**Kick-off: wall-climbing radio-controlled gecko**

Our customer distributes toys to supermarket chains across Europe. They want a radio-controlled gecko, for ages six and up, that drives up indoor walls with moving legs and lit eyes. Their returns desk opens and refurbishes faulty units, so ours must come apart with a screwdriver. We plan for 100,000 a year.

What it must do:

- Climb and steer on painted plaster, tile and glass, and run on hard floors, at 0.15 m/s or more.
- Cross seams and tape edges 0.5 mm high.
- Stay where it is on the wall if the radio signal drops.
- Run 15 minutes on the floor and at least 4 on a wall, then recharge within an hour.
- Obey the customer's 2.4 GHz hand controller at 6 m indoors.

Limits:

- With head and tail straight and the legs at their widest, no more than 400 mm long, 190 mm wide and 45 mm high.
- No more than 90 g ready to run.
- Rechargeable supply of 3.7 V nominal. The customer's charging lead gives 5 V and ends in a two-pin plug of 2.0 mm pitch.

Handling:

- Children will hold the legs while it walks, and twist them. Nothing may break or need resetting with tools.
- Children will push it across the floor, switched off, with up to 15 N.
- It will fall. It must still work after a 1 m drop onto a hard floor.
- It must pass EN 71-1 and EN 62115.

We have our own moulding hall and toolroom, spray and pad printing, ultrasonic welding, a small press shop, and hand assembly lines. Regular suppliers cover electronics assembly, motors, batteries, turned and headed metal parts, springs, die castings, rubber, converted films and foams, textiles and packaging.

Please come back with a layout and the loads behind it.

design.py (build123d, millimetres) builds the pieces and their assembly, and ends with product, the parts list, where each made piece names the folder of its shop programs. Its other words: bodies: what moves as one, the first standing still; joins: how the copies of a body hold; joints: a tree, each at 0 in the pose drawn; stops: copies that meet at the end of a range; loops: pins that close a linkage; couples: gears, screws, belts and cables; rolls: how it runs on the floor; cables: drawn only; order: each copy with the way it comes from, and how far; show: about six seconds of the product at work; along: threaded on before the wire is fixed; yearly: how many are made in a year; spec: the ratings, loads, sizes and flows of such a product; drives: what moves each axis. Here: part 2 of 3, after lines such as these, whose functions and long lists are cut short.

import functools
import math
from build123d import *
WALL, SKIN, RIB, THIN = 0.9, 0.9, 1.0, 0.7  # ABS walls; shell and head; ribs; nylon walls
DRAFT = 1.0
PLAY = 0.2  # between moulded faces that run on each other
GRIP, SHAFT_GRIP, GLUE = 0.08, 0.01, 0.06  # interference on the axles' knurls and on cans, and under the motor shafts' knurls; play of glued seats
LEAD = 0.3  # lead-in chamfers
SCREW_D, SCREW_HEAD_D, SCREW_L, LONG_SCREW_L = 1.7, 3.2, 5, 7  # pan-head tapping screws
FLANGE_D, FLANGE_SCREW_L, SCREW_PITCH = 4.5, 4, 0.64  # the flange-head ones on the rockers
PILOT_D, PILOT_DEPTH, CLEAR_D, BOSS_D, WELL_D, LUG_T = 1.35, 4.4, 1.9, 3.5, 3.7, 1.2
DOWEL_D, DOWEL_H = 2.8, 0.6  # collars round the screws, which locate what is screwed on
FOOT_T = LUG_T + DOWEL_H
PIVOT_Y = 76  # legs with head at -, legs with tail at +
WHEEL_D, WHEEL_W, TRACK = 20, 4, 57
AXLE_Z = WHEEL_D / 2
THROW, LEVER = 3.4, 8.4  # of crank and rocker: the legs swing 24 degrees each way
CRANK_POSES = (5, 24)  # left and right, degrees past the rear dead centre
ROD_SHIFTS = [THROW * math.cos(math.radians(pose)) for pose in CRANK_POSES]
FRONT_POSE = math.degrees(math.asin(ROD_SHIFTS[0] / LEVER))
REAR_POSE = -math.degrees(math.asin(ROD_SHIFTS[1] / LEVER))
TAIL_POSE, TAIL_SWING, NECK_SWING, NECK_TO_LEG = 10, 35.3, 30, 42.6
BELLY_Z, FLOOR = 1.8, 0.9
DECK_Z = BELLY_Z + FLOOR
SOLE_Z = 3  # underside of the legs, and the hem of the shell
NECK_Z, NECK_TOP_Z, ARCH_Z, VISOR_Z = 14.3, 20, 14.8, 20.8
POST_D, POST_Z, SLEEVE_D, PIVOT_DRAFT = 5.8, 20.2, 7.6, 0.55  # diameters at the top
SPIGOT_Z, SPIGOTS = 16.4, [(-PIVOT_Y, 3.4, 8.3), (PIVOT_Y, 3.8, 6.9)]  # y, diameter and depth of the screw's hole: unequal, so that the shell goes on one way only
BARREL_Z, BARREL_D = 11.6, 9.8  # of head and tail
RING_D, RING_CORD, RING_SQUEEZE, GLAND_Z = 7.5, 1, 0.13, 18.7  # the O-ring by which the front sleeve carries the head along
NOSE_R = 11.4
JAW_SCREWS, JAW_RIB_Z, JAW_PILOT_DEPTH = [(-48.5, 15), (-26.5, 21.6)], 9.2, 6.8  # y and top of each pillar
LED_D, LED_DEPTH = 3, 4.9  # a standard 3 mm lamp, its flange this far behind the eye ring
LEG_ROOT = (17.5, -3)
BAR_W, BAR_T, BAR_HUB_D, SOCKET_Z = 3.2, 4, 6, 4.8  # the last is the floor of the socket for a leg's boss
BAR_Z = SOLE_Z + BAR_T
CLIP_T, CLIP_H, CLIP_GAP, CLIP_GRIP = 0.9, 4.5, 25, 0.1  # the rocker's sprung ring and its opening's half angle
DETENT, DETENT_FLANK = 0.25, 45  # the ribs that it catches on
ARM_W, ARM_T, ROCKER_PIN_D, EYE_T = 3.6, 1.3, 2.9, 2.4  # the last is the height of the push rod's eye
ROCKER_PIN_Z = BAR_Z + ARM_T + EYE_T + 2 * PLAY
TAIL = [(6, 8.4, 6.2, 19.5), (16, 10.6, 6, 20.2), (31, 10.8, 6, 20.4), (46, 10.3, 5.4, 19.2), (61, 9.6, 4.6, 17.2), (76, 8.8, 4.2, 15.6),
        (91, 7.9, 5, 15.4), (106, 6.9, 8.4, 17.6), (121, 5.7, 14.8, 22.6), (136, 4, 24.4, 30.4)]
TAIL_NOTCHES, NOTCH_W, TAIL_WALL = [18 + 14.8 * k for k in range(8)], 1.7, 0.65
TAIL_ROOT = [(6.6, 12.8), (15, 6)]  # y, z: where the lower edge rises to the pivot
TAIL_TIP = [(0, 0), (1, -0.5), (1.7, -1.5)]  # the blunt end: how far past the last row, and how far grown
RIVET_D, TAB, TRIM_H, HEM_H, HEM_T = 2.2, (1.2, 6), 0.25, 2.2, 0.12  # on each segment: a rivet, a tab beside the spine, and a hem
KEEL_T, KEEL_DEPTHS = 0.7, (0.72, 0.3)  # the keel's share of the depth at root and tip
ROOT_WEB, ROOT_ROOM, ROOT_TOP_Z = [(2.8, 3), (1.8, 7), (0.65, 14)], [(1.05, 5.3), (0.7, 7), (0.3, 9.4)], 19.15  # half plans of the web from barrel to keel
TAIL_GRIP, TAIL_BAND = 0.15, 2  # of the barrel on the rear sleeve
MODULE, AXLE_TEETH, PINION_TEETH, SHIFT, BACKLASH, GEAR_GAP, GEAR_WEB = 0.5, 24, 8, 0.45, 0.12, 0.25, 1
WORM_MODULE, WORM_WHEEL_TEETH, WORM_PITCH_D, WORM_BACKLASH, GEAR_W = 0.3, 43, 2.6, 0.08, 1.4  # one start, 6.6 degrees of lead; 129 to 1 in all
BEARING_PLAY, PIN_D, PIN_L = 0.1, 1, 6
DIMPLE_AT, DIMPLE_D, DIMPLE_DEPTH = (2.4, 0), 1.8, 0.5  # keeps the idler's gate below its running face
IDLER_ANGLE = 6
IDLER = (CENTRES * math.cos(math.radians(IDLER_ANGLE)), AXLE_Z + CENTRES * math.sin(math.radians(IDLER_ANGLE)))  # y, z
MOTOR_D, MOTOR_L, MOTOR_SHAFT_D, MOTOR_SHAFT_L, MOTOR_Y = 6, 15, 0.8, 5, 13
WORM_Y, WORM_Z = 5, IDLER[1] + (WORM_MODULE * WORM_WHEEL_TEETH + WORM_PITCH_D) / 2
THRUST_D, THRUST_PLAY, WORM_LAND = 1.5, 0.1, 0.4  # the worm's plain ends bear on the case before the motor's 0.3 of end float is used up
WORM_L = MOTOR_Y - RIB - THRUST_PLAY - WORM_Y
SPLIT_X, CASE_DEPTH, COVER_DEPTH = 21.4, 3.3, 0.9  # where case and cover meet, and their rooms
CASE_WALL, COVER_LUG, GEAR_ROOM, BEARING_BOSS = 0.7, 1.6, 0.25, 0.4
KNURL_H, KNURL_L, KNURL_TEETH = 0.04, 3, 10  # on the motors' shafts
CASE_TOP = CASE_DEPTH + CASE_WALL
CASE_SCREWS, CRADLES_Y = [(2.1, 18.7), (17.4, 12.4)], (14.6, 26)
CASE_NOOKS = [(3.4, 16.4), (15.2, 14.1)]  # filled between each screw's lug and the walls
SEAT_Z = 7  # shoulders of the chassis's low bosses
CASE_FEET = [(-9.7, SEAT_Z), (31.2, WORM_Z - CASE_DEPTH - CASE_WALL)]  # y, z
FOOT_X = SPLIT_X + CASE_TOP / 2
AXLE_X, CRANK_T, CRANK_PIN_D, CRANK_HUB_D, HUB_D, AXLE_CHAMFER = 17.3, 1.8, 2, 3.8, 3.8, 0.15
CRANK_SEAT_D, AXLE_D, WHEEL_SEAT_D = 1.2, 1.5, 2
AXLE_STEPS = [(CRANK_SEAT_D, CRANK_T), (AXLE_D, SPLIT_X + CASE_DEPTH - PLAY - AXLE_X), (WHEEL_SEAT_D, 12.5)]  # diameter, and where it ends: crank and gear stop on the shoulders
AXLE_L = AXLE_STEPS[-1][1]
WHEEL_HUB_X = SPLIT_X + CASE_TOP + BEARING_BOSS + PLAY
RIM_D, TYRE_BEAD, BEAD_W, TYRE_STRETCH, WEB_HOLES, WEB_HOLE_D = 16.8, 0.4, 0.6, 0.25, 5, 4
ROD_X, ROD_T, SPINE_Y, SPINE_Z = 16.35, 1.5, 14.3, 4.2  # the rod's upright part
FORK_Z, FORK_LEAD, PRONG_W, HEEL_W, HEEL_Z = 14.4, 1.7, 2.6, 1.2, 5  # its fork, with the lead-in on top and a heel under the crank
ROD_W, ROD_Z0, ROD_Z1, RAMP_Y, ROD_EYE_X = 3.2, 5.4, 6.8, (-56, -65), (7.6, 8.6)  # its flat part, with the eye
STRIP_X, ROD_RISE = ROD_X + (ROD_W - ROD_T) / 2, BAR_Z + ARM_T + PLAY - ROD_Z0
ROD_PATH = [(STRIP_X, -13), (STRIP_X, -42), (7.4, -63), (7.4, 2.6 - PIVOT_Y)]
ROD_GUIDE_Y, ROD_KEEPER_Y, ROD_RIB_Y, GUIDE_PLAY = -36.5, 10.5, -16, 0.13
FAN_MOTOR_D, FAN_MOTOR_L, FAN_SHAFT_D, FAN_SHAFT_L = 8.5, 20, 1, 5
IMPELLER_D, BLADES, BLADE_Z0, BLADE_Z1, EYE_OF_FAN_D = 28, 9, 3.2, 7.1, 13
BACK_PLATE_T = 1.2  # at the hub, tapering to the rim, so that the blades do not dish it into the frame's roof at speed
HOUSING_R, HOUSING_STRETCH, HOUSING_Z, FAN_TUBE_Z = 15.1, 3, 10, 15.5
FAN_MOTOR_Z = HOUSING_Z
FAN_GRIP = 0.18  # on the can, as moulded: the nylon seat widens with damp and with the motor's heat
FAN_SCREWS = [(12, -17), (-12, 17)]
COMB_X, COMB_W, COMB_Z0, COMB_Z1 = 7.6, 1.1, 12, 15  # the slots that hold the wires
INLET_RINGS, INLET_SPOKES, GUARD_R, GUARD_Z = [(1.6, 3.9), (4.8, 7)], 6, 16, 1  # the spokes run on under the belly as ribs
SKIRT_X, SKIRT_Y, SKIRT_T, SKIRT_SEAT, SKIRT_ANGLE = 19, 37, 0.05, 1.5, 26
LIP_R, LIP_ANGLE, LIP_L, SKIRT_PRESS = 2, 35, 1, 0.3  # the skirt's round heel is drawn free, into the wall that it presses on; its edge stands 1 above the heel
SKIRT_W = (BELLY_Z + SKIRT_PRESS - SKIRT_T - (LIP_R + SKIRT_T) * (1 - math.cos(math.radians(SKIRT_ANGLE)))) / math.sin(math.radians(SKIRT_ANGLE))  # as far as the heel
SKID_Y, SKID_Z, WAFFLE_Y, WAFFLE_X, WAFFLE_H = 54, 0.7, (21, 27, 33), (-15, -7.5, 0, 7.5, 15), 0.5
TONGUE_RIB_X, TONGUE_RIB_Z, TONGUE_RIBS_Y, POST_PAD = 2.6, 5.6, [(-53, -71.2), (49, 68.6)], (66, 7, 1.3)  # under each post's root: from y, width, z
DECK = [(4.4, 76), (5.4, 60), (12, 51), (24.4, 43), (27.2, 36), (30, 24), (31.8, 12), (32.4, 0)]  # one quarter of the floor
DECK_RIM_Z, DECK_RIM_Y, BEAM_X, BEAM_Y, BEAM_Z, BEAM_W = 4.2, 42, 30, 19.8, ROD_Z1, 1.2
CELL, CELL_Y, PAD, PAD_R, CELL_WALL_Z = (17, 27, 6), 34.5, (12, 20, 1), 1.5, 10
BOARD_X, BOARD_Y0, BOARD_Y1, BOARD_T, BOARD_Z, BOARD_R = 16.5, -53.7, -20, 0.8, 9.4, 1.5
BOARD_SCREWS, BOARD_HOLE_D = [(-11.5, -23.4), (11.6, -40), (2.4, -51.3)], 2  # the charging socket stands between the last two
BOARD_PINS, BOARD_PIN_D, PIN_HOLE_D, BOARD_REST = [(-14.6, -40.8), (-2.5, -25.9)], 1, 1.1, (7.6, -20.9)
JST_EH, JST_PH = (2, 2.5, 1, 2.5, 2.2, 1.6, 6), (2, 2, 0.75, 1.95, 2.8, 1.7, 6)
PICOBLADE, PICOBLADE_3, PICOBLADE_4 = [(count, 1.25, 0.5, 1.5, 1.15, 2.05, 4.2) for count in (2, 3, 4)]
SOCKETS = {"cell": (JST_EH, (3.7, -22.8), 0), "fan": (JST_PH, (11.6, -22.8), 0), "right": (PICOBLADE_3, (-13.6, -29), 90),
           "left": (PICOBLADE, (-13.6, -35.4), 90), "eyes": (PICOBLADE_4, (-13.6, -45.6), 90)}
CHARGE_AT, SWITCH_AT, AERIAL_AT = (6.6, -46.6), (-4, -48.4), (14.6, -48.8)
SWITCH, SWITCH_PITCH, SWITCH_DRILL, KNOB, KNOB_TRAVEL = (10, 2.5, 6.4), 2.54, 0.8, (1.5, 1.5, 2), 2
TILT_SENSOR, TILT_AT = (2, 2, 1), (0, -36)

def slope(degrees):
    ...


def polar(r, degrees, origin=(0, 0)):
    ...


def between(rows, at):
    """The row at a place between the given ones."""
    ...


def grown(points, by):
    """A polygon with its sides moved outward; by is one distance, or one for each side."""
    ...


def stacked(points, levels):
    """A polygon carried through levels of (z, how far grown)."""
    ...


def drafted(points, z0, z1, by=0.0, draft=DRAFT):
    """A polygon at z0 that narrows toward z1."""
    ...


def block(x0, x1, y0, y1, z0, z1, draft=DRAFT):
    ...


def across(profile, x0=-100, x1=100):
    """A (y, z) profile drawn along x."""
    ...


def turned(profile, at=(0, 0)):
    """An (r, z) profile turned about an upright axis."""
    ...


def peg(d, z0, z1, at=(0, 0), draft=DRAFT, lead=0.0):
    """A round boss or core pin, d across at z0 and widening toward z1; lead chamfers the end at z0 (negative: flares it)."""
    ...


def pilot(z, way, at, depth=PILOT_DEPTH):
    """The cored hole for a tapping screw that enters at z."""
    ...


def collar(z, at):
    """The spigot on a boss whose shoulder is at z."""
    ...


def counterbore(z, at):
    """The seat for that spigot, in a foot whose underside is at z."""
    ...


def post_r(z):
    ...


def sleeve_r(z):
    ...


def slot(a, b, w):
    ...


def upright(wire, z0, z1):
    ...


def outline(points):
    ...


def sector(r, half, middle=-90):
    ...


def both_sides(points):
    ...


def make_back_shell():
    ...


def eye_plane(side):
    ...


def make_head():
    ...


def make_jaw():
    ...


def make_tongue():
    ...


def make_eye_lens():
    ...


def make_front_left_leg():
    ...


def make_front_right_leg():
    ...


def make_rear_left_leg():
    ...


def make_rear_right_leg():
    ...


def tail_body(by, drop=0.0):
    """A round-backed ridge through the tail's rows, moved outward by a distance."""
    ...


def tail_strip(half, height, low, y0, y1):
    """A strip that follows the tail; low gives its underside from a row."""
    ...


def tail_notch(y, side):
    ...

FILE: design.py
def below_tail(lift=0.0):
    edge = Edge.make_spline([(-40, y, low + lift) for y, _, low, _ in TAIL[1:]])
    root = [(-40, y, z + lift) for y, z in ((-40, TAIL_ROOT[0][1]), *TAIL_ROOT)]
    rest = Wire.make_polygon([edge @ 1, (-40, 170, TAIL[-1][2] + 20), (-40, 170, -30), (-40, -40, -30), *root, edge @ 0], close=False)
    return Solid.extrude(Face(Wire([edge, *rest.edges()])), (80, 0, 0))


def keel_z(row):
    y, _, low, top = row
    return top - (top - low) * between([(TAIL[0][0], KEEL_DEPTHS[0]), (TAIL[-1][0], KEEL_DEPTHS[1])], y)[1]


def tail_trim():
    """On each side of each segment, a rivet by the notch and a tab beside the spine."""
    plans = []
    for y in TAIL_NOTCHES:
        half, x = between(TAIL, y)[1], spine_w(between(TAIL, y + TAB[1])) + 0.1
        for side in (1, -1):
            plans += [peg(RIVET_D * (0.5 + half / 20), 0, 40, (side * 0.58 * half, y - 3), 0), block(*sorted((side * x, side * (x + TAB[0]))), y + 0.6, y + 0.6 + TAB[1], 0, 40, 0)]
    return (tail_body(TRIM_H, 1) & Compound(plans)).solids()


def tail_tip():
    y, half, low, top = TAIL[-1]
    plan = both_sides([(half, low - 2), (half - 0.15, low + 0.25 * (top - low)), (0.66 * half, low + 0.74 * (top - low)), (0.25 * half, top - 0.15)])
    return Solid.make_loft([Wire.make_polygon([(x, y - 0.3 + past, z) for x, z in grown(plan, by - 0.1)]) for past, by in TAIL_TIP], ruled=True)


def spine_w(row):
    return 0.9 + 0.09 * row[1]


def tail_bore():
    low, high, grip = sleeve_r(BARREL_Z) + 0.03, sleeve_r(NECK_TOP_Z - TAIL_BAND) + 0.03, SLEEVE_D / 2 - TAIL_GRIP
    return turned([(0, BARREL_Z), (low + LEAD, BARREL_Z), (low, BARREL_Z + LEAD), (high, NECK_TOP_Z - TAIL_BAND - LEAD), (grip + 0.02, NECK_TOP_Z - TAIL_BAND), (grip, NECK_TOP_Z), (0, NECK_TOP_Z)])


@functools.cache
def make_tail():
    """Soft, in polyurethane of 95 Shore A (50 MPa). Its weight lowers its lowest point by 0.8, and it whips sideways at 6.6 Hz, nearly twice the stride."""
    with BuildPart() as tail:
        add(tail_body(0, 2))
        # Spine with its crest, rivets, tabs, hem and the blunt tip
        add(tail_strip(spine_w, 0.5, lambda r: r[3] - 1.2, 7, TAIL[-1][0] - 1.5))
        add(tail_strip(lambda r: 0.45, 0.85, lambda r: r[3], NOSE_R + 1, TAIL[-1][0] - 10))
        add(tail_trim())
        add(tail_body(HEM_T, 1.5) & below_tail(HEM_H))
        add(tail_tip())
        add(tail_body(-TAIL_WALL, 3), mode=Mode.SUBTRACT)
        add([tail_notch(y, side) for y in TAIL_NOTCHES for side in (1, -1)], mode=Mode.SUBTRACT)
        # A keel, deepest at the root, carries its weight and lets it whip sideways; a forked web leads it into the barrel
        add(tail_strip(lambda r: KEEL_T / 2, -0.4, keel_z, 6.5, TAIL[-1][0] - 4))
        add(drafted(both_sides(ROOT_WEB), ROOT_TOP_Z, keel_z(TAIL[0]) + 0.4, draft=PIVOT_DRAFT))
        add([drafted(both_sides(ROOT_ROOM), ROOT_TOP_Z - RIB, 0, draft=-PIVOT_DRAFT), below_tail()], mode=Mode.SUBTRACT)
        # The barrel grips the rear leg bar's sleeve, so that the tail wags with the legs and slips when it is forced
        add(peg(BARREL_D + 0.6, BARREL_Z, NECK_TOP_Z, draft=PIVOT_DRAFT))
        add(tail_bore(), mode=Mode.SUBTRACT)
    return tail.part


# ---------------------------------------------------------------- chassis

def deck_plan():
    side = [(x, -y) for x, y in DECK] + DECK[-2::-1]
    return both_sides(side)


def turned_round(points):
    """Places on the left drive's side, and the same for the right drive."""
    return [*points, *[(-x, -y, *more) for x, y, *more in points]]


def chassis_wells():
    """What is cored from below: the wells of the pivot screws and the tall pillars of the drives."""
    y, z = CASE_FEET[1]
    return ([peg(WELL_D, SPIGOT_Z - LUG_T, 0, (0, way * PIVOT_Y), 0.6) for way in (1, -1)]
            + [peg(2, z - PILOT_DEPTH - WALL, 0, at, 0.6) for at in turned_round([(FOOT_X, y)])])


@functools.cache
def make_chassis():
    """The floor that carries everything and is the roof of the suction cup"""
    ends, sunk = [(0, way * PIVOT_Y) for way in (1, -1)], DECK_Z - 0.2
    with BuildPart() as chassis:
        # Floor, with a rim that locates the shell's hem
        with BuildSketch(Plane.XY.offset(BELLY_Z)):
            Polygon(*deck_plan(), align=None)
            with Locations(*ends):
                Circle(DECK[0][0] + 0.2)
        extrude(amount=FLOOR)
        rim = upright(outline(deck_plan()), sunk, DECK_RIM_Z) - upright(outline(grown(deck_plan(), -WALL)), 0, 10)
        add(rim & block(-40, 40, -DECK_RIM_Y, DECK_RIM_Y, 0, 10))
        # Pivot posts, each with a thrust collar and a socket for the shell, on tongues that are ribbed above and padded below
        r = POST_D / 2
        post = [(0, sunk), (4, sunk), (4, SOLE_Z - 0.05), (post_r(SOLE_Z), SOLE_Z - 0.05), (r, POST_Z - 0.2), (r - 0.2, POST_Z), (0, POST_Z)]
        add([turned(post, at) for at in ends])
        add([peg(d + 0.1, SPIGOT_Z, POST_Z, (0, y), PIVOT_DRAFT) for y, d, _ in SPIGOTS], mode=Mode.SUBTRACT)
        add([upright(slot((x, y0), (x, y1), WALL), sunk, TONGUE_RIB_Z) for x in (-TONGUE_RIB_X, TONGUE_RIB_X) for y0, y1 in TONGUE_RIBS_Y])
        y, w, z = POST_PAD
        add([upright(slot((0, way * (y + w / 2)), (0, way * PIVOT_Y), w), z, BELLY_Z) for way in (1, -1)])
        # Bosses with collars for the drives and the fan frame; bosses, two locating pins and a rest for the board
        (y0, z0), (y1, z1) = CASE_FEET
        seats = turned_round([(FOOT_X, y0, z0), (*FAN_SCREWS[0], SEAT_Z), (FOOT_X, y1, z1)])
        add([peg(BOSS_D + 0.3, z, sunk, (x, y), 0.6) + collar(z, (x, y)) for x, y, z in seats])
        add([peg(BOSS_D, BOARD_Z, sunk, at, 0.6) for at in BOARD_SCREWS] + [peg(1.8, BOARD_Z, sunk, at) for at in (*BOARD_PINS, BOARD_REST)])
        add([peg(BOARD_PIN_D, BOARD_Z + BOARD_T + LEAD, BOARD_Z, at, 0, 0.25) for at in BOARD_PINS])
        # Two beams carry the suction to the drives' feet. They and four fins are notched to guide the push rods
        rib = lambda x0, x1, y0, y1: block(x0 - w, x1 + w, y0 - w, y1 + w, sunk, BEAM_Z, 0.6)
        notch = lambda x, w, y, z: block(x - w / 2 - GUIDE_PLAY, x + w / 2 + GUIDE_PLAY, y - 1, y + 1, z - 0.1, BEAM_Z + 1, 0)
        (x, y), w = FAN_SCREWS[0], BEAM_W / 2
        ribs = [rib(w - BEAM_X, BEAM_X - w, -BEAM_Y, -BEAM_Y), rib(FOOT_X, FOOT_X, -BEAM_Y, y0), rib(FOOT_X, FOOT_X, BEAM_Y, y1 - 2), rib(x, x, -BEAM_Y, y),
                rib(ROD_X - 1.5, ROD_X + 1.5, ROD_KEEPER_Y, ROD_KEEPER_Y), rib(STRIP_X - 2.4, STRIP_X + 2.4, ROD_GUIDE_Y, ROD_GUIDE_Y)]
        notches = [notch(ROD_X, ROD_T, ROD_KEEPER_Y, SPINE_Z), *[notch(STRIP_X, ROD_W, y, ROD_Z0) for y in (-BEAM_Y, ROD_GUIDE_Y)]]
        with PolarLocations(0, 2):
            add(ribs)
            add(notches, mode=Mode.SUBTRACT)
        add([pilot(z + DOWEL_H, -1, (x, y)) for x, y, z in seats] + [pilot(BOARD_Z, -1, at, BOARD_Z - DECK_Z - 0.1) for at in BOARD_SCREWS], mode=Mode.SUBTRACT)
        # A wall, higher than the cell, shuts it off from the leg arches; the rear beam closes it in front
        x, y, foot = CELL[0] / 2 + 0.3, CELL_Y + CELL[1] / 2 + 0.5, RIB + 0.16
        add(block(-x - foot, x + foot, BEAM_Y, y + foot, sunk, CELL_WALL_Z, PIVOT_DRAFT) - block(-x, x, 0, y, sunk, CELL_WALL_Z, -PIVOT_DRAFT))
        # Underside: the skirts' sloping seat, skids that stay clear while the wheels carry, and rows of shallow cells that stiffen the floor; their ribs end as stops for the skirts' edges
        cup, low = both_sides([(SKIRT_X, -SKIRT_Y), (SKIRT_X, SKIRT_Y)]), BELLY_Z - SKIRT_SEAT * slope(SKIRT_ANGLE)
        add(stacked(cup, [(BELLY_Z, SKIRT_SEAT + 0.6), (low, SKIRT_SEAT + 0.5)]) - stacked(cup, [(BELLY_Z, 0), (low, SKIRT_SEAT)]))
        add([peg(1.6, SKID_Z, BELLY_Z + 0.1, (0, way * SKID_Y), 25) for way in (1, -1)])
        with BuildSketch(Plane.XY.offset(BELLY_Z)):
            with Locations(*[(0, way * y) for y in WAFFLE_Y for way in (1, -1)]):
                Rectangle(2 * (SKIRT_X - 0.1), WALL)
            with Locations(*[(x, way * (WAFFLE_Y[0] + SKIRT_Y - 0.1) / 2) for x in WAFFLE_X for way in (1, -1)]):
                Rectangle(WALL, SKIRT_Y - 0.1 - WAFFLE_Y[0])
        extrude(amount=-WAFFLE_H)
        # Openings: the guarded inlet, wheels, switch and charging socket
        with BuildSketch(Plane.XY.offset(BELLY_Z)):
            for inner, outer in INLET_RINGS[::-1]:
                Circle(outer)
                Circle(inner, mode=Mode.SUBTRACT)
            with PolarLocations(0, INLET_SPOKES // 2, angular_range=180):
                Rectangle(2 * GUARD_R, WALL, mode=Mode.SUBTRACT)
            with Locations((TRACK / 2, 0), (-TRACK / 2, 0)):
                RectangleRounded(WHEEL_W + 1, 15.6, 0.8)
            with Locations(SWITCH_AT):
                RectangleRounded(KNOB[0] + KNOB_TRAVEL + 4, 3.6, 1)
            with Locations((CHARGE_AT[0], CHARGE_AT[1] - 0.55)):
                RectangleRounded(6.7, 5.3, 0.4)
        extrude(amount=FLOOR, mode=Mode.SUBTRACT)
        with BuildSketch(Plane.XY.offset(BELLY_Z)):
            with PolarLocations(0, INLET_SPOKES // 2, angular_range=180):
                Rectangle(2 * GUARD_R, WALL)
        extrude(amount=GUARD_Z - BELLY_Z)
        add(chassis_wells() + [peg(CLEAR_D, SPIGOT_Z + 1, 5, at, 0) for at in ends], mode=Mode.SUBTRACT)
    return chassis.part


def skirt_reach(reach, flat):
    """Half the length of a skirt at a distance across its flat: the ends are mitred as far as the heel, and square along the lip."""
    return reach - 0.1 + min(flat, SKIRT_W) * math.cos(math.radians(SKIRT_ANGLE))


def skirt(reach):
    """A strip of film along y. Stuck on its sloping seat, it leans out to the wall, where its own spring and the suction keep its heel down; the lip beyond turns up and rides over seams."""
    turn, centre = SKIRT_ANGLE + LIP_ANGLE, (SKIRT_W, SKIRT_T + LIP_R)
    half = [(x, skirt_reach(reach, x)) for x in (0, SKIRT_W, 2 * SKIRT_W)]
    with BuildPart() as strip:
        with BuildSketch(Plane.XZ):
            with BuildLine():
                heels = [CenterArc(centre, r, -90, turn) for r in (LIP_R + SKIRT_T, LIP_R)]
                lips = [PolarLine(heel @ 1, LIP_L, turn) for heel in heels]
                Line(lips[0] @ 1, lips[1] @ 1)
                Polyline(heels[0] @ 0, (0, 0), (0, SKIRT_T), heels[1] @ 0)
            make_face()
        extrude(amount=2 * reach, both=True)
        add(upright(outline([*[(x, -y) for x, y in half], *half[::-1]]), -1, 5), mode=Mode.INTERSECT)
    return strip.part


def make_side_skirt():
    return skirt(SKIRT_Y)


def make_end_skirt():
    return skirt(SKIRT_X)


def make_cell_pad():
    with BuildPart() as pad:
        with BuildSketch():
            RectangleRounded(*PAD[:2], PAD_R)
        extrude(amount=PAD[2])
    return pad.part


# ---------------------------------------------------------------- fan

def oval(r, z):
    return slot((0, -HOUSING_STRETCH), (0, HOUSING_STRETCH), 2 * r).moved(Location((0, 0, z)))


def housing():
    """The outside of the fan's pocket, widest at the level of its lugs."""
    return Solid.make_loft([oval(HOUSING_R + 0.15 - abs(z - SEAT_Z) * slope(DRAFT), z) for z in (DECK_Z, SEAT_Z, HOUSING_Z)], ruled=True)


def fan_room(wall):
    return Solid.make_loft([oval(HOUSING_R - wall - (z - DECK_Z) * slope(DRAFT), z) for z in (BELLY_Z, HOUSING_Z - wall)], ruled=True)


@functools.cache
def make_fan_frame():
    with BuildPart() as frame:
        add(housing())
        # Screw lugs, and the keepers that hold the push rods down
        add([upright(slot(at, (at[0] * 0.6, at[1] * 0.6), 4.4), SEAT_Z, SEAT_Z + FOOT_T) for at in FAN_SCREWS])
        add([upright(slot((x * 11, y * ROD_KEEPER_Y), (x * (ROD_X - 0.3), y * ROD_KEEPER_Y), 2), SEAT_Z, SEAT_Z + LUG_T) for x in (1, -1) for y in (1, -1)])
        add(peg(FAN_MOTOR_D + 2 * THIN + 0.35, FAN_TUBE_Z, HOUSING_Z - 0.5))
        # A slotted fin on each side holds the wires that pass
        add(block(-COMB_X - 1.6, COMB_X + 1.6, -0.4, 0.4, HOUSING_Z - 0.5, COMB_Z1, 0.6))
        add([block(x - COMB_W / 2, x + COMB_W / 2, -1, 1, COMB_Z0, COMB_Z1, 0) for x in (COMB_X, -COMB_X)], mode=Mode.SUBTRACT)
        add(fan_room(THIN), mode=Mode.SUBTRACT)
        # The motor's seat: a narrow band grips it, it stops on a ledge, and the shell keeps it there
        add(peg(FAN_MOTOR_D + 0.15, FAN_MOTOR_Z, FAN_TUBE_Z + 1, draft=0.8), mode=Mode.SUBTRACT)
        grip = (FAN_MOTOR_D - FAN_GRIP) / 2
        add(turned([(grip, FAN_MOTOR_Z), (grip, FAN_MOTOR_Z + 2.6), (grip + LEAD, FAN_MOTOR_Z + 4), (grip + LEAD, FAN_MOTOR_Z)]))
        # Curved slots that let the air out
        with BuildSketch(Plane.XY.offset(HOUSING_Z)):
            for way in (1, -1):
                SlotArc(Edge.make_circle(HOUSING_R - 3, Plane((0, way * HOUSING_STRETCH, 0)), way * 90 - 48, way * 90 + 48), 3)
            Circle(2.6)
            with Locations(*FAN_SCREWS):
                Circle(CLEAR_D / 2)
        extrude(amount=SEAT_Z - HOUSING_Z, mode=Mode.SUBTRACT)
        add([counterbore(SEAT_Z, at) for at in FAN_SCREWS], mode=Mode.SUBTRACT)
    return frame.part


def blade(z, t):
    """A backward-curved blade's section."""
    spine = [Vector(*polar(r, a), z) for r, a in ((EYE_OF_FAN_D / 2, 0), (10.3, -20), (IMPELLER_D / 2 - 0.5, -40))]
    arc = Edge.make_three_point_arc(*spine)
    left, right = [[arc @ u + (arc % u).cross(Vector(0, 0, way * t / 2)) for u in (0, 0.5, 1)] for way in (1, -1)]
    return Wire([Edge.make_three_point_arc(*left), Edge.make_line(left[2], right[2]), Edge.make_three_point_arc(*right[::-1]), Edge.make_line(right[0], left[0])])


@functools.cache
def make_impeller():
    top, floor = BLADE_Z1 + BACK_PLATE_T, FAN_MOTOR_Z - FAN_SHAFT_L
    with BuildPart() as impeller:
        add(turned([(0, top + THIN), (2, top + THIN), (2, top), (IMPELLER_D / 2, BLADE_Z1 + THIN), (IMPELLER_D / 2, BLADE_Z1), (2.6, BLADE_Z1), (1.7, BLADE_Z1 - 1), (1.5, floor - THIN), (0, floor - THIN)]))
        with PolarLocations(0, BLADES):
            add(Solid.make_loft([blade(BLADE_Z0, THIN), blade(BLADE_Z1, THIN + 0.1)], ruled=True))
        # The bore is blind: the shaft is pressed home on its floor
        add(peg(FAN_SHAFT_D - SHAFT_GRIP, top + THIN, floor, draft=0, lead=-LEAD), mode=Mode.SUBTRACT)
    return impeller.part


# ---------------------------------------------------------------- wheel drive; its pieces lie with x = the product's y, y = its z, z = outward from the split

def gear_face(module, teeth, backlash, shift=0.0, addendum=1.0):
    """An involute wheel of 20 degrees, with a tooth along x."""
    pitch, pressure = module * teeth / 2, math.radians(20)
    base, tip, root = pitch * math.cos(pressure), pitch + module * (addendum + shift), pitch - module * (1.4 - shift)
    roll = lambda r: math.tan(math.acos(base / r)) - math.acos(base / r)
    thickness = module * (math.pi / 2 + 2 * shift * math.tan(pressure)) - backlash / 2
    half = lambda r: math.degrees(thickness / 2 / pitch + roll(pitch) - roll(max(r, base)))
    start = base if base > root + 0.05 else root
    edges = []
    for k in range(teeth):
        mid = 360 * k / teeth
        up, down = [[polar(r, mid + way * half(r)) for r in (start, (start + tip) / 2, tip)] for way in (-1, 1)]
        floor = [down[0], *([polar(root, mid + half(root) + 0.5), polar(root, mid + 360 / teeth - half(root) - 0.5)] if start > root else []), polar(start, mid + 360 / teeth - half(root))]
        edges += [Edge.make_three_point_arc(*up), Edge.make_line(up[2], down[2]), Edge.make_three_point_arc(*down[::-1]), *[Edge.make_line(a, b) for a, b in zip(floor, floor[1:])]]
    return Face(Wire(edges))


def press_bore(d, z0, z1, grip=GRIP, lead=0.2):
    """A bore that grips a shaft of d, with its lead-in at z0."""
    return peg(d - grip, z0, z1, draft=0, lead=-lead)


@functools.cache
def make_axle_gear():
    z0, z1, rim = GEAR_W / 2 + GEAR_GAP, CASE_DEPTH - PLAY, MODULE * (AXLE_TEETH / 2 - SHIFT) - 1.7
    with BuildPart() as gear:
        with BuildSketch(Plane.XY.offset(z0)):
            add(gear_face(MODULE, AXLE_TEETH, BACKLASH, -SHIFT))
        extrude(amount=z1 - z0)
        add(turned([(HUB_D / 2, z1), (HUB_D / 2 + 0.1, z0 + GEAR_WEB), (rim - 0.1, z0 + GEAR_WEB), (rim, z1)]), mode=Mode.SUBTRACT)
        add(press_bore(AXLE_D, z1, z0, lead=0.1), mode=Mode.SUBTRACT)
    return gear.part


@functools.cache
def make_idler_gear():
    with BuildPart() as gear:
        with BuildSketch():
            add(gear_face(WORM_MODULE, WORM_WHEEL_TEETH, WORM_BACKLASH, addendum=0.9))
        extrude(amount=GEAR_W / 2, both=True)
        with BuildSketch(Plane.XY.offset(GEAR_W / 2)):
            add(gear_face(MODULE, PINION_TEETH, BACKLASH, SHIFT, 0.78))
        extrude(amount=CASE_DEPTH - PLAY - GEAR_W / 2)
        add(peg(PIN_D + BEARING_PLAY, -GEAR_W / 2, CASE_DEPTH, draft=0, lead=-0.2), mode=Mode.SUBTRACT)
        add(peg(DIMPLE_D, DIMPLE_DEPTH - GEAR_W / 2, -GEAR_W / 2, DIMPLE_AT, 15), mode=Mode.SUBTRACT)
    return gear.part


@functools.cache
def make_worm():
    """One start, right-handed, between two plain thrust faces. The shaft is pressed home in its blind bore."""
    lead, pitch = math.pi * WORM_MODULE, WORM_PITCH_D / 2
    tip, root, face = pitch + WORM_MODULE, pitch - 1.25 * WORM_MODULE, THRUST_D / 2
    half = lambda r: lead / 4 - WORM_BACKLASH / 4 - (r - pitch) * slope(20)
    start = WORM_LAND + lead / 2
    with BuildPart() as worm:
        with BuildLine() as helix:
            Helix(lead, WORM_L - 2 * start, pitch, center=(0, 0, start))
        with BuildSketch(Plane.XZ):
            Polygon(*[(r, start + way * half(r)) for r, way in ((root - 0.1, -1), (tip, -1), (tip, 1), (root - 0.1, 1))], align=None)
        sweep(path=helix.line, is_frenet=True)
        add(turned([(0, 0), (face, 0), (root, root - face), (root, WORM_L - root + face), (face, WORM_L), (0, WORM_L)]))
        add(press_bore(MOTOR_SHAFT_D, WORM_L, MOTOR_Y - MOTOR_SHAFT_L - WORM_Y, SHAFT_GRIP, 0.1), mode=Mode.SUBTRACT)
    return worm.part


def axle_profile(steps):
    """The (r, z) outline of a stepped pin with chamfered ends."""
    c, starts = AXLE_CHAMFER, [0, *[z for _, z in steps]]
    sides = [(d / 2, z) for (d, end), start in zip(steps, starts) for z in (start, end)]
    (r0, _), (r1, length) = sides[0], sides[-1]
    return [(0, 0), (r0 - c, 0), (r0, c), *sides[1:-1], (r1, length - c), (r1 - c, length), (0, length)]


@functools.cache
def make_axle():
    with BuildPart() as axle:
        with BuildSketch(Plane.XZ):
            Polygon(*axle_profile(AXLE_STEPS), align=None)
        revolve(axis=Axis.Z)
    return axle.part


@functools.cache
def make_crank():
    z0 = AXLE_X - SPLIT_X
    with BuildPart() as crank:
        with BuildSketch(Plane.XY.offset(z0)):
            with Locations((THROW / 2 - 0.3, 0)):
                SlotCenterToCenter(THROW - 0.6, CRANK_HUB_D)
        extrude(amount=CRANK_T)
        add(peg(CRANK_PIN_D, z0 - ROD_T - 0.1, z0, (THROW, 0), 0, 0.2))
        add(press_bore(CRANK_SEAT_D, z0 + CRANK_T, z0 - 1, lead=0.1), mode=Mode.SUBTRACT)
    return crank.part


@functools.cache
def make_wheel():
    """Hub, pierced web and rim, with a bead that keeps the tyre on. The axle is pressed home in the blind bore."""
    r, w, hub = RIM_D / 2, WHEEL_W / 2, WHEEL_HUB_X - TRACK / 2
    with BuildPart() as wheel:
        with BuildSketch(Plane.XZ):
            Polygon((0, hub), (HUB_D / 2, hub), (HUB_D / 2 + 0.05, -THIN / 2), (r - THIN - 0.03, -THIN / 2), (r - THIN, -w), (r - PLAY, -w), (r, PLAY - w), (r, -1), (r + TYRE_BEAD, -BEAD_W / 2),
                    (r + TYRE_BEAD, BEAD_W / 2), (r, 1), (r, w - PLAY), (r - PLAY, w), (r - THIN, w), (r - THIN - 0.03, THIN / 2), (HUB_D / 2 + 0.05, THIN / 2), (HUB_D / 2, w), (0, w), align=None)
        revolve(axis=Axis.Z)
        with PolarLocations((HUB_D / 2 + r - THIN) / 2, WEB_HOLES):
            Hole(WEB_HOLE_D / 2)
        add(press_bore(WHEEL_SEAT_D, hub, AXLE_X + AXLE_L - TRACK / 2), mode=Mode.SUBTRACT)
    return wheel.part


@functools.cache
def make_tyre():
    """As moulded, 3 % under its rim. Stretched on, it stands 0.2 higher, which the skirts' spring takes up."""
    r, w = RIM_D / 2 - TYRE_STRETCH, WHEEL_W / 2
    with BuildPart() as tyre:
        with BuildSketch(Plane.XZ) as section:
            Polygon((r, -w), (WHEEL_D / 2, -w), (WHEEL_D / 2, w), (r, w), (r, 1), (r + TYRE_BEAD, BEAD_W / 2), (r + TYRE_BEAD, -BEAD_W / 2), (r, -1), align=None)
            fillet(section.vertices().group_by(Axis.X)[-1], 0.5)
        revolve(axis=Axis.Z)
    return tyre.part


def wheel_rooms(by, z):
    """The rooms of axle gear and idler, grown by a distance, from the split to the depth z."""
    wheels = [(MODULE * (AXLE_TEETH / 2 + 1 - SHIFT), (0, AXLE_Z)), (WORM_MODULE * (WORM_WHEEL_TEETH / 2 + 1), IDLER)]
    return [peg(2 * (r + GEAR_ROOM + by), z, 0, at, 0.6) for r, at in wheels]


def motor_room(by, z):
    half = CASE_DEPTH + by
    return block(WORM_Y - THRUST_PLAY - by, MOTOR_Y + MOTOR_L + 0.1 + by, WORM_Z - half, WORM_Z + half, 0, z, 0.6)


def gear_room(by, way):
    """The room in the case (way 1) or the cover (way -1), grown by a distance."""
    return motor_room(by, way * (CASE_DEPTH + by)) + wheel_rooms(by, CASE_DEPTH + by if way > 0 else -COVER_DEPTH - by)

def case_half(way):
    """What case and cover have alike: a tray, cradles that clamp the motor, a rib that stops it and takes the worm's thrust, a window that cools it, a blind seat for the idler's pin, the axle's bearing, and a hole for the leads."""
    floor, lug, pin_end, journal = (CASE_DEPTH, CASE_TOP, CASE_TOP + 0.05, WHEEL_SEAT_D) if way > 0 else (-COVER_DEPTH, -COVER_LUG, CASE_TOP - PIN_L - 0.05, AXLE_D)
    bosses = [peg(2.6, pin_end + way * 0.65, floor + way * 0.1, IDLER), peg(journal + 1.6, floor + way * (CASE_WALL + BEARING_BOSS), floor + way * 0.1, (0, AXLE_Z))]
    outer = gear_room(CASE_WALL, way) + [*bosses, *[peg(d, lug, 0, at, 0.6) for d, places in ((4.8, CASE_SCREWS), (2.4, CASE_NOOKS)) for at in places]]
    ribs = [block(y - RIB / 2, y + RIB / 2, WORM_Z - 3.6, WORM_Z + 3.6, way * (CASE_DEPTH + 0.1), 0, 0.6) for y in (MOTOR_Y - RIB / 2, *CRADLES_Y)]
    lying = lambda d, y0, y1: Solid.make_cylinder(d / 2, y1 - y0, Plane((y0, WORM_Z, 0), x_dir=(0, 0, -way), z_dir=(1, 0, 0)))
    holes = [lying(MOTOR_D - GRIP, MOTOR_Y + 0.1, MOTOR_Y + MOTOR_L), lying(MOTOR_SHAFT_D + PLAY, WORM_Y + WORM_L, MOTOR_Y + 1), lying(3.4, MOTOR_Y + 1, MOTOR_Y + MOTOR_L + 2),
             block(CRADLES_Y[0] + 1.2, CRADLES_Y[1] - 1.2, WORM_Z - 2.4, WORM_Z + 2.4, 0, way * 6, 0),
             peg(journal + BEARING_PLAY, floor, way * 6, (0, AXLE_Z), 0, -0.2), peg(PIN_D + BEARING_PLAY, floor, pin_end, IDLER, 0, -0.2)]
    return outer - (gear_room(0, way) - ribs + wheel_rooms(0, floor)) - holes


def foot_pins():
    """The stepped holes in the case's feet, and the room below each, which side cores form."""
    place = lambda y, z: Plane((y, z, FOOT_X - SPLIT_X), z_dir=(0, 1, 0)).location
    return [(counterbore(0, (0, 0)) + peg(CLEAR_D, 0, FOOT_T + 0.1, draft=0) + peg(DOWEL_D + 0.4, 0, -40, draft=0)).moved(place(y, z)) for y, z in CASE_FEET]


@functools.cache
def make_gear_case():
    with BuildPart() as case:
        add(case_half(1))
        for (y, z), root in zip(CASE_FEET, (-6.5, MOTOR_Y + MOTOR_L + 0.5)):
            tip = y + math.copysign(2.1, y)
            add(stacked([(root, z), (tip, z), (tip, z + FOOT_T), (root, z + FOOT_T)], [(0, 0.02), (CASE_TOP, -0.02)]))
        add(foot_pins(), mode=Mode.SUBTRACT)
        # Collars round the screws dowel the cover, so that the bearings line up
        add([peg(DOWEL_D, -DOWEL_H, 0.1, at, 0, 0.1) for at in CASE_SCREWS])
        add([peg(PILOT_D, -DOWEL_H, CASE_TOP + 1, at, 0, -0.1) for at in CASE_SCREWS], mode=Mode.SUBTRACT)
    return case.part


@functools.cache
def make_gear_cover():
    with BuildPart() as cover:
        add(case_half(-1))
        for at in CASE_SCREWS:
            add([peg(CLEAR_D, -COVER_LUG, 1, at, 0), peg(SCREW_HEAD_D + 0.3, -COVER_LUG, -6, at), peg(DOWEL_D + 0.1, 0, -DOWEL_H - 0.1, at, 0, -0.1)], mode=Mode.SUBTRACT)
    return cover.part


def rod_level(z):
    """A (y, z) line along the rod, which ramps up to the rocker."""
    return [(30, z), (RAMP_Y[0], z), (RAMP_Y[1], z + ROD_RISE), (-100, z + ROD_RISE)]


@functools.cache
def make_push_rod():
    """At mid stroke. The crank's pin runs in its fork, and a rocker's pin in its eye. Where it is cranked it lies flat, and a rib keeps it from buckling under 13 N."""
    gap, x0, x1 = (CRANK_PIN_D + PLAY) / 2, ROD_X - ROD_T / 2, ROD_X + ROD_T / 2
    eye, path = [(x, -PIVOT_Y) for x in ROD_EYE_X], list(zip(ROD_PATH, ROD_PATH[1:]))
    with BuildPart() as rod:
        with BuildSketch():
            add([Face(slot(a, b, ROD_W)) for a, b in path])
        extrude(amount=FORK_Z)
        add(across(rod_level(ROD_Z0) + rod_level(ROD_Z1)[::-1]), mode=Mode.INTERSECT)
        with BuildPart():
            with BuildSketch():
                add([Face(slot(a, b, RIB)) for a, b in [((STRIP_X, ROD_RIB_Y), path[0][1]), *path[1:]]])
                add(Face(slot(*eye, ROCKER_PIN_D + PLAY + 2 * WALL)))
            extrude(amount=FORK_Z)
            add(across(rod_level(ROD_Z0) + rod_level(ROD_Z0 + EYE_T)[::-1]), mode=Mode.INTERSECT)
        add(upright(slot(*eye, ROCKER_PIN_D + PLAY), 0, FORK_Z), mode=Mode.SUBTRACT)
        # The fork
        add([upright(slot((ROD_X, SPINE_Y), (ROD_X, -SPINE_Y), ROD_T), SPINE_Z, ROD_Z1), block(x0, x1, -gap - PRONG_W, gap + PRONG_W, DECK_Z + PLAY, ROD_Z1, 0),
             block(x0, x1 + HEEL_W, -gap - PRONG_W, gap + PRONG_W, DECK_Z + PLAY, HEEL_Z, 0)])
        top = FORK_Z + FORK_LEAD
        add([block(x0, x1, way * gap, way * (gap + PRONG_W), ROD_Z1, top, 0.55) for way in (1, -1)])
        add([block(x0 - 1, x1 + 1, -gap, gap, ROD_Z0, ROD_Z1, 0), across([(0, FORK_Z - gap), (gap + FORK_LEAD, top), (-gap - FORK_LEAD, top)])], mode=Mode.SUBTRACT)
    return rod.part


def detents(z0, z1):
    """The two ribs on a leg bar's sleeve. They lie across the rocker's arm, one under each half of its ring."""
    r = sleeve_r(z0)
    plan = both_sides([(0.15 + (DETENT + 0.4) / slope(DETENT_FLANK), r - 0.4), (0.15, r + DETENT)])
    return [drafted(plan, z0, z1, draft=PIVOT_DRAFT).rotate(Axis.Z, turn) for turn in (0, 180)]


@functools.cache
def make_leg_bar():
    """The same at both ends: a beam with a socket for each leg, and a sleeve that carries the rocker and the head or the tail."""
    (x, y), low, high, r = LEG_ROOT, post_r(SOLE_Z) + GUIDE_PLAY, post_r(NECK_TOP_Z) + GUIDE_PLAY, SLEEVE_D / 2
    with BuildPart() as bar:
        add([block(-x, x, y - BAR_W / 2, y + BAR_W / 2, SOLE_Z, BAR_Z, 0.6), *[peg(BAR_HUB_D, BAR_Z, SOLE_Z, (side * x, y), 0.6) for side in (1, -1)]])
        add([turned([(0, SOLE_Z), (sleeve_r(SOLE_Z), SOLE_Z), (r, NECK_TOP_Z - 0.2), (r - 0.2, NECK_TOP_Z), (0, NECK_TOP_Z)]), *detents(SOLE_Z, BAR_Z + CLIP_H)])
        for at in ((x, y), (-x, y)):
            add([peg(SCREW_HEAD_D + 0.2, SOCKET_Z - LUG_T, 0, at, 0), peg(CLEAR_D, BAR_Z, 0, at, 0), peg(BOSS_D + 0.1, SOCKET_Z, BAR_Z, at)], mode=Mode.SUBTRACT)
        add(turned([(0, NECK_TOP_Z), (high, NECK_TOP_Z), (low, SOLE_Z + LEAD), (low + LEAD, SOLE_Z), (0, SOLE_Z)]), mode=Mode.SUBTRACT)
    return bar.part


def clip_bore():
    z0, z1 = BAR_Z, BAR_Z + CLIP_H
    r0, r1 = [sleeve_r(z) - CLIP_GRIP for z in (z0, z1)]
    return turned([(0, z0), (r0 + 0.15, z0), (r0, z0 + 0.15), (r1, z1), (0, z1)]) + detents(z0, z1)


@functools.cache
def make_rocker():
    """A lever with a sprung ring that catches on the sleeve's ribs; the ring is open opposite the arm, so that it holds alike both ways. It drives the legs, and lets go at 45 N mm, or 5.4 N in the rod, when a hand forces them. A flange screw in its pin keeps the rod's eye on."""
    top = BAR_Z + CLIP_H
    with BuildPart() as rocker:
        add(peg(2 * (sleeve_r(top) - CLIP_GRIP + CLIP_T), top, BAR_Z, draft=PIVOT_DRAFT))
        add([upright(slot((0, 0), (LEVER, 0), ARM_W), BAR_Z, BAR_Z + ARM_T), peg(ROCKER_PIN_D, ROCKER_PIN_Z, BAR_Z + ARM_T, (LEVER, 0), 0, 0.2)])
        add([clip_bore(), drafted(sector(SLEEVE_D, CLIP_GAP, 180), BAR_Z, top, draft=-DRAFT), pilot(ROCKER_PIN_Z, -1, (LEVER, 0))], mode=Mode.SUBTRACT)
    return rocker.part


# ---------------------------------------------------------------- board and bought parts

def poles(kind):
    return [((k - (kind[0] - 1) / 2) * kind[1], 0) for k in range(kind[0])]


def socket_place(name):
    _, at, turn = SOCKETS[name]
    return Location((*at, BOARD_Z + BOARD_T), turn)


@functools.cache
def make_board():
    with BuildPart() as board:
        with BuildSketch():
            with Locations((0, (BOARD_Y0 + BOARD_Y1) / 2)):
                RectangleRounded(2 * BOARD_X, BOARD_Y1 - BOARD_Y0, BOARD_R)
            with Locations(*BOARD_SCREWS):
                Circle(BOARD_HOLE_D / 2, mode=Mode.SUBTRACT)
            with Locations(*BOARD_PINS):
                Circle(PIN_HOLE_D / 2, mode=Mode.SUBTRACT)
            for kind, at, turn in (*SOCKETS.values(), (JST_PH, CHARGE_AT, 0), ((3, SWITCH_PITCH, SWITCH_DRILL), SWITCH_AT, 0), ((1, 0, SWITCH_DRILL), AERIAL_AT, 0)):
                with Locations(Location(at, turn)):
                    with Locations(*poles(kind)):
                        Circle(kind[2] / 2, mode=Mode.SUBTRACT)
        extrude(amount=BOARD_T)
    return board.part


def plug_body(kind, by, z0, z1):
    count, pitch, _, past, front, back, _ = kind
    x = (count - 1) * pitch / 2 + past + by
    return block(-x, x, -front - by, back + by, z0, z1, 0)


def make_socket(kind):
    """An upright header with a key slot."""
    with BuildPart() as socket:
        add(plug_body(kind, 0, 0, kind[6]))
        add([plug_body(kind, -0.45, 1.2, kind[6]), block(-0.5, 0.5, 0, kind[5] + 1, 2, kind[6], 0)], mode=Mode.SUBTRACT)
        add([peg(kind[2] - 0.1, -BOARD_T - 0.8, 0, at, 0) for at in poles(kind)])
    return socket.part


def make_plug(kind):
    with BuildPart() as plug:
        add([plug_body(kind, -0.44, 1.2, kind[6]), plug_body(kind, -0.1, kind[6], kind[6] + 1), block(-0.4, 0.4, 0, kind[5] - 0.1, 2.2, kind[6], 0)])
    return plug.part


def make_switch():
    with BuildPart() as switch:
        Box(*SWITCH, align=(Align.CENTER, Align.CENTER, Align.MIN))
        with Locations((0, 0, SWITCH[2])):
            Box(KNOB[0] + KNOB_TRAVEL, KNOB[1] + 0.1, 3, mode=Mode.SUBTRACT)
        add([peg(SWITCH_DRILL - 0.1, -BOARD_T - 0.8, 0, at, 0) for at in poles((3, SWITCH_PITCH))])
    return switch.part


def make_switch_knob():
    with BuildPart() as knob:
        with Locations((0, 0, SWITCH[2] - 1.5)):
            Box(*KNOB[:2], KNOB[2] + 1.5, align=(Align.CENTER, Align.CENTER, Align.MIN))
    return knob.part


def make_tilt_sensor():
    with BuildPart() as sensor:
        Box(*TILT_SENSOR, align=(Align.CENTER, Align.CENTER, Align.MIN))
    return sensor.part


def make_motor(d, length, shaft_d):
    """A coreless motor's can, its front face at z = 0."""
    with BuildPart() as can:
        add(turned([(shaft_d / 2 + 0.02, 0), (d / 2 - 0.3, 0), (d / 2, -0.3), (d / 2, -length), (0, -length), (0, -length + 1), (shaft_d / 2 + 0.02, -length + 1)]))
    return can.part


def make_rotor(d, length, inside):
    """A motor's shaft, with the straight knurl that it is ordered with."""
    with BuildPart() as shaft:
        add(peg(d, length, 1.02 - inside, draft=0, lead=0.1))
        with BuildSketch(Plane.XY.offset(length - LEAD)):
            with PolarLocations(d / 2 - KNURL_H / 2, KNURL_TEETH):
                RegularPolygon(1.5 * KNURL_H, 4)
        extrude(amount=-KNURL_L)
    return shaft.part


def make_cell():
    with BuildPart() as cell:
        Box(*CELL, align=(Align.CENTER, Align.CENTER, Align.MIN))
        fillet(cell.edges().filter_by(Axis.Y), 1.5)
    return cell.part


def make_screw(length, flange=False):
    r, head = SCREW_D / 2, SCREW_HEAD_D / 2
    with BuildPart() as screw:
        add(turned([(0, -length), (0.15, -length), (r, 1.36 - length), (r, 0), (head, 0), (head, 0.82), (1.1, 1.41), (0, 1.41)]))
        if flange:
            add(peg(FLANGE_D, 0, 0.4, draft=0))
        with Locations((0, 0, 1.41)), PolarLocations(0, 2, angular_range=180):
            Box(1.7, 0.4, 1.5, mode=Mode.SUBTRACT)
    return screw.part


def make_idler_pin():
    with BuildPart() as pin:
        Cylinder(PIN_D / 2, PIN_L, align=(Align.CENTER, Align.CENTER, Align.MIN))
        chamfer(pin.edges().filter_by(GeomType.CIRCLE), 0.1)
    return pin.part


def make_lamp():
    with BuildPart() as lamp:
        add(peg(LED_D, 0, 5.16, draft=0))
        fillet(lamp.edges().sort_by(Axis.Z)[-1], 1.45)
        add(peg(3.8, 0, 1, draft=0))
        Box(3, 0.5, 4, align=(Align.CENTER, Align.CENTER, Align.MAX))
    return lamp.part


def make_friction_ring():
    with BuildPart() as ring:
        Torus((RING_D + RING_CORD) / 2, RING_CORD / 2)
    return ring.part


# ---------------------------------------------------------------- places

CRANK_ANGLES = (CRANK_POSES[0], CRANK_POSES[1] + 180)  # left and right, each in its own drive
DRIVES = [Location((0, 0, 0), turn) * Plane.YZ.offset(SPLIT_X).location for turn in (0, 180)]
FRONT, REAR = Location((0, -PIVOT_Y, 0), FRONT_POSE), Location((0, PIVOT_Y, 0), REAR_POSE)
ROCKERS = [FRONT, REAR * Location((0, 0, 0), 180)]
HEAD, TAIL_PLACE = Location((0, -PIVOT_Y, 0)), Location((0, PIVOT_Y, 0), TAIL_POSE)
OVER = Location((0, 0, 0), (0, 180, 0))


def idler_angle(crank):
    return IDLER_ANGLE + 180 + 180 / PINION_TEETH - (crank - IDLER_ANGLE) * AXLE_TEETH / PINION_TEETH


def worm_angle(crank):
    lead = math.pi * WORM_MODULE
    return WORM_WHEEL_TEETH * (idler_angle(crank) - 90) - 360 * (IDLER[0] - WORM_Y - WORM_LAND) / lead


def on_axle(k, x=SPLIT_X):
    return DRIVES[k] * Location((0, AXLE_Z, x - SPLIT_X), CRANK_ANGLES[k])


def on_motor_axis(k, y, way):
    return DRIVES[k] * Plane((y, WORM_Z, 0), x_dir=(0, -1, 0), z_dir=(way, 0, 0)).location


def on_seat(x):
    return Location((x, 0, BELLY_Z), (0, SKIRT_ANGLE, 0)) * Location((0, 0, -SKIRT_T))


def in_eye(side, depth=0.0):
    return HEAD * eye_plane(side).offset(-depth).location


if __name__ == "__main__":
    both, sides = (0, 1), (1, -1)
    screw, long_screw, lamp, pin, side_skirt, end_skirt = make_screw(SCREW_L), make_screw(LONG_SCREW_L), make_lamp(), make_idler_pin(), make_side_skirt(), make_end_skirt()
    motor, rotor = make_motor(MOTOR_D, MOTOR_L, MOTOR_SHAFT_D), make_rotor(MOTOR_SHAFT_D, MOTOR_SHAFT_L, MOTOR_L)
    flange_screw = make_screw(FLANGE_SCREW_L, flange=True)
    under_board = lambda at: Location((*at, BOARD_Z)) * OVER
    assembly = Compound(children=[
        Location() * make_chassis(),  # Chassis-1
        Location() * make_back_shell(),  # Back shell-1
        *[Location((0, 0, 0), turn) * on_seat(SKIRT_X) * side_skirt for turn in (0, 180)],  # Side skirt
        *[Location((0, 0, 0), turn) * on_seat(SKIRT_Y) * end_skirt for turn in (90, 270)],  # End skirt
        Location((0, 0, 0)) * make_fan_frame(),  # Fan frame-1
        Location((0, 0, FAN_MOTOR_Z)) * OVER * make_motor(FAN_MOTOR_D, FAN_MOTOR_L, FAN_SHAFT_D),  # Fan motor-1
        Location((0, 0, FAN_MOTOR_Z)) * OVER * make_rotor(FAN_SHAFT_D, FAN_SHAFT_L, FAN_MOTOR_L),  # Fan rotor-1
        Location() * make_impeller(),  # Impeller-1
        *[DRIVES[k] * make_gear_case() for k in both],  # Gear case
        *[DRIVES[k] * make_gear_cover() for k in both],  # Gear cover
        *[on_motor_axis(k, MOTOR_Y, -1) * motor for k in both],  # Wheel motor
        *[on_motor_axis(k, MOTOR_Y, -1) * rotor for k in both],  # Wheel rotor
        *[on_motor_axis(k, WORM_Y, 1) * Location((0, 0, 0), worm_angle(CRANK_ANGLES[k])) * make_worm() for k in both],  # Worm
        *[DRIVES[k] * Location((*IDLER, 0), idler_angle(CRANK_ANGLES[k])) * make_idler_gear() for k in both],  # Idler gear
        *[DRIVES[k] * Location((*IDLER, CASE_TOP - PIN_L)) * pin for k in both],  # Idler pin
        *[on_axle(k) * make_axle_gear() for k in both],  # Axle gear
        *[on_axle(k, AXLE_X) * make_axle() for k in both],  # Axle
        *[on_axle(k) * make_crank() for k in both],  # Crank
        *[on_axle(k, TRACK / 2) * make_wheel() for k in both],  # Wheel
        *[on_axle(k, TRACK / 2) * make_tyre() for k in both],  # Tyre
        *[Location((0, shift, 0), turn) * make_push_rod() for shift, turn in zip(ROD_SHIFTS, (0, 180))],  # Push rod
        *[place * make_leg_bar() for place in (FRONT, REAR)],  # Leg bar
        *[place * make_rocker() for place in ROCKERS],  # Rocker
        FRONT * make_front_left_leg(),  # Front left leg-1
        FRONT * make_front_right_leg(),  # Front right leg-1
        REAR * make_rear_left_leg(),  # Rear left leg-1
        REAR * make_rear_right_leg(),  # Rear right leg-1
        HEAD * make_head(),  # Head-1
        HEAD * make_jaw(),  # Jaw-1
        HEAD * make_tongue(),  # Tongue-1
        *[in_eye(side) * make_eye_lens() for side in sides],  # Eye lens
        *[in_eye(side, LED_DEPTH) * lamp for side in sides],  # Eye lamp
        HEAD * Location((0, 0, GLAND_Z + RING_CORD / 2)) * make_friction_ring(),  # Friction ring-1
        TAIL_PLACE * make_tail(),  # Tail-1
        Location((0, CELL_Y, DECK_Z)) * make_cell_pad(),  # Cell pad-1
        Location((0, CELL_Y, DECK_Z + PAD[2])) * make_cell(),  # Cell-1
        Location((0, 0, BOARD_Z)) * make_board(),  # Board-1
        under_board(SWITCH_AT) * make_switch(),  # Switch-1
        under_board(SWITCH_AT) * Location((KNOB_TRAVEL / 2, 0, 0)) * make_switch_knob(),  # Switch knob-1
        under_board(CHARGE_AT) * make_socket(JST_PH),  # Charging socket-1
        Location((*TILT_AT, BOARD_Z + BOARD_T)) * make_tilt_sensor(),  # Tilt sensor-1
        socket_place("cell") * make_socket(JST_EH),  # Power socket-1
        socket_place("cell") * make_plug(JST_EH),  # Power plug-1
        socket_place("fan") * make_socket(JST_PH),  # Fan socket-1
        socket_place("fan") * make_plug(JST_PH),  # Fan plug-1
        socket_place("left") * make_socket(PICOBLADE),  # Motor socket-1
        socket_place("left") * make_plug(PICOBLADE),  # Motor plug-1
        socket_place("right") * make_socket(PICOBLADE_3),  # Right motor socket-1
        socket_place("right") * make_plug(PICOBLADE_3),  # Right motor plug-1
        socket_place("eyes") * make_socket(PICOBLADE_4),  # Lamp socket-1
        socket_place("eyes") * make_plug(PICOBLADE_4),  # Lamp plug-1
        *[DRIVES[k] * Location((*at, -COVER_LUG)) * OVER * screw for k in both for at in CASE_SCREWS],  # Case screw
        *[Location((way * FOOT_X, way * y, z + FOOT_T)) * screw for way in sides for y, z in CASE_FEET],  # Drive screw
        *[Location((*at, SEAT_Z + FOOT_T)) * screw for at in FAN_SCREWS],  # Fan screw
        *[Location((*at, BOARD_Z + BOARD_T)) * screw for at in BOARD_SCREWS],  # Board screw
        *[place * Location((side * LEG_ROOT[0], LEG_ROOT[1], SOCKET_Z - LUG_T)) * OVER * long_screw for place in (FRONT, REAR) for side in sides],  # Leg screw
        *[place * Location((LEVER, 0, ROCKER_PIN_Z)) * flange_screw for place in ROCKERS],  # Rod screw
        *[HEAD * Location((0, y, z - LUG_T)) * OVER * screw for y, z in JAW_SCREWS],  # Jaw screw
        *[Location((0, way * PIVOT_Y, SPIGOT_Z - LUG_T)) * OVER * long_screw for way in (-1, 1)],  # Shell screw
    ])


LIME, GREEN, RED, WHITE, BLACK = "#8cc220 plastic", "#24513f plastic", "#e0281e clear plastic", "white plastic", "black plastic"
UP, DOWN = [0, 0, 1], [0, 0, -1]


def made(name, material, finish, **more):
    return {name: {"folder": name.lower().replace(" ", "_"), "material": material, "finish": finish, **more}}


def bought(name, what, material, finish, grams):
    return {name: {"bought": what, "material": material, "finish": finish, "grams": grams}}


def put(names, way=UP, travel=40):
    return {"put": names if isinstance(names, list) else [names], "from": list(way), "travel": travel}


def copies(name, *numbers):
    return [f"{name}-{n}" for n in numbers]


def drive_steps(n, way):
    """Worm, gears and bearings are greased before the cover goes on."""
    inward, outward = (-way, 0, 0), (way, 0, 0)
    return [{"group": f"motor {n}", "steps": [{"put": [f"Wheel motor-{n}", f"Wheel rotor-{n}"]}, put(f"Worm-{n}", (0, -way, 0), 10)]},
            {"group": f"axle {n}", "steps": [{"put": [f"Axle-{n}"]}, put(f"Axle gear-{n}", inward, 15)]},
            {"group": f"wheel {n}", "steps": [{"put": [f"Wheel-{n}"]}, put(f"Tyre-{n}", outward, 8)]},
            {"group": f"drive {n}", "steps": [{"put": [f"Gear case-{n}"]}, *[put(name, inward, 15) for name in (
                f"@axle {n}", f"Idler pin-{n}", f"Idler gear-{n}", f"@motor {n}", f"Gear cover-{n}", copies("Case screw", 2 * n - 1, 2 * n), f"Crank-{n}")], put(f"@wheel {n}", outward, 10)]}]


def eye_steps(n, side):
    inward = -eye_plane(side).z_dir
    return [{"group": f"eye {n}", "steps": [{"put": [f"Eye lens-{n}"]}, put(f"Eye lamp-{n}", inward, 8)]}]


def hinge(name, body, at, axis, **more):
    return {"name": name, "type": "hinge", "on": "frame", "moves": body, "at": list(at), "axis": list(axis), **more}


def wire(colour, d, *through):
    return {"d": d, "finish": f"{colour} plastic", "through": [[body, list(at), list(way)] for body, at, way in through]}


def plug_top(name, pole):
    kind = SOCKETS[name][0]
    return "frame", (socket_place(name) * Location((*poles(kind)[pole], kind[6] + 1))).position, DOWN
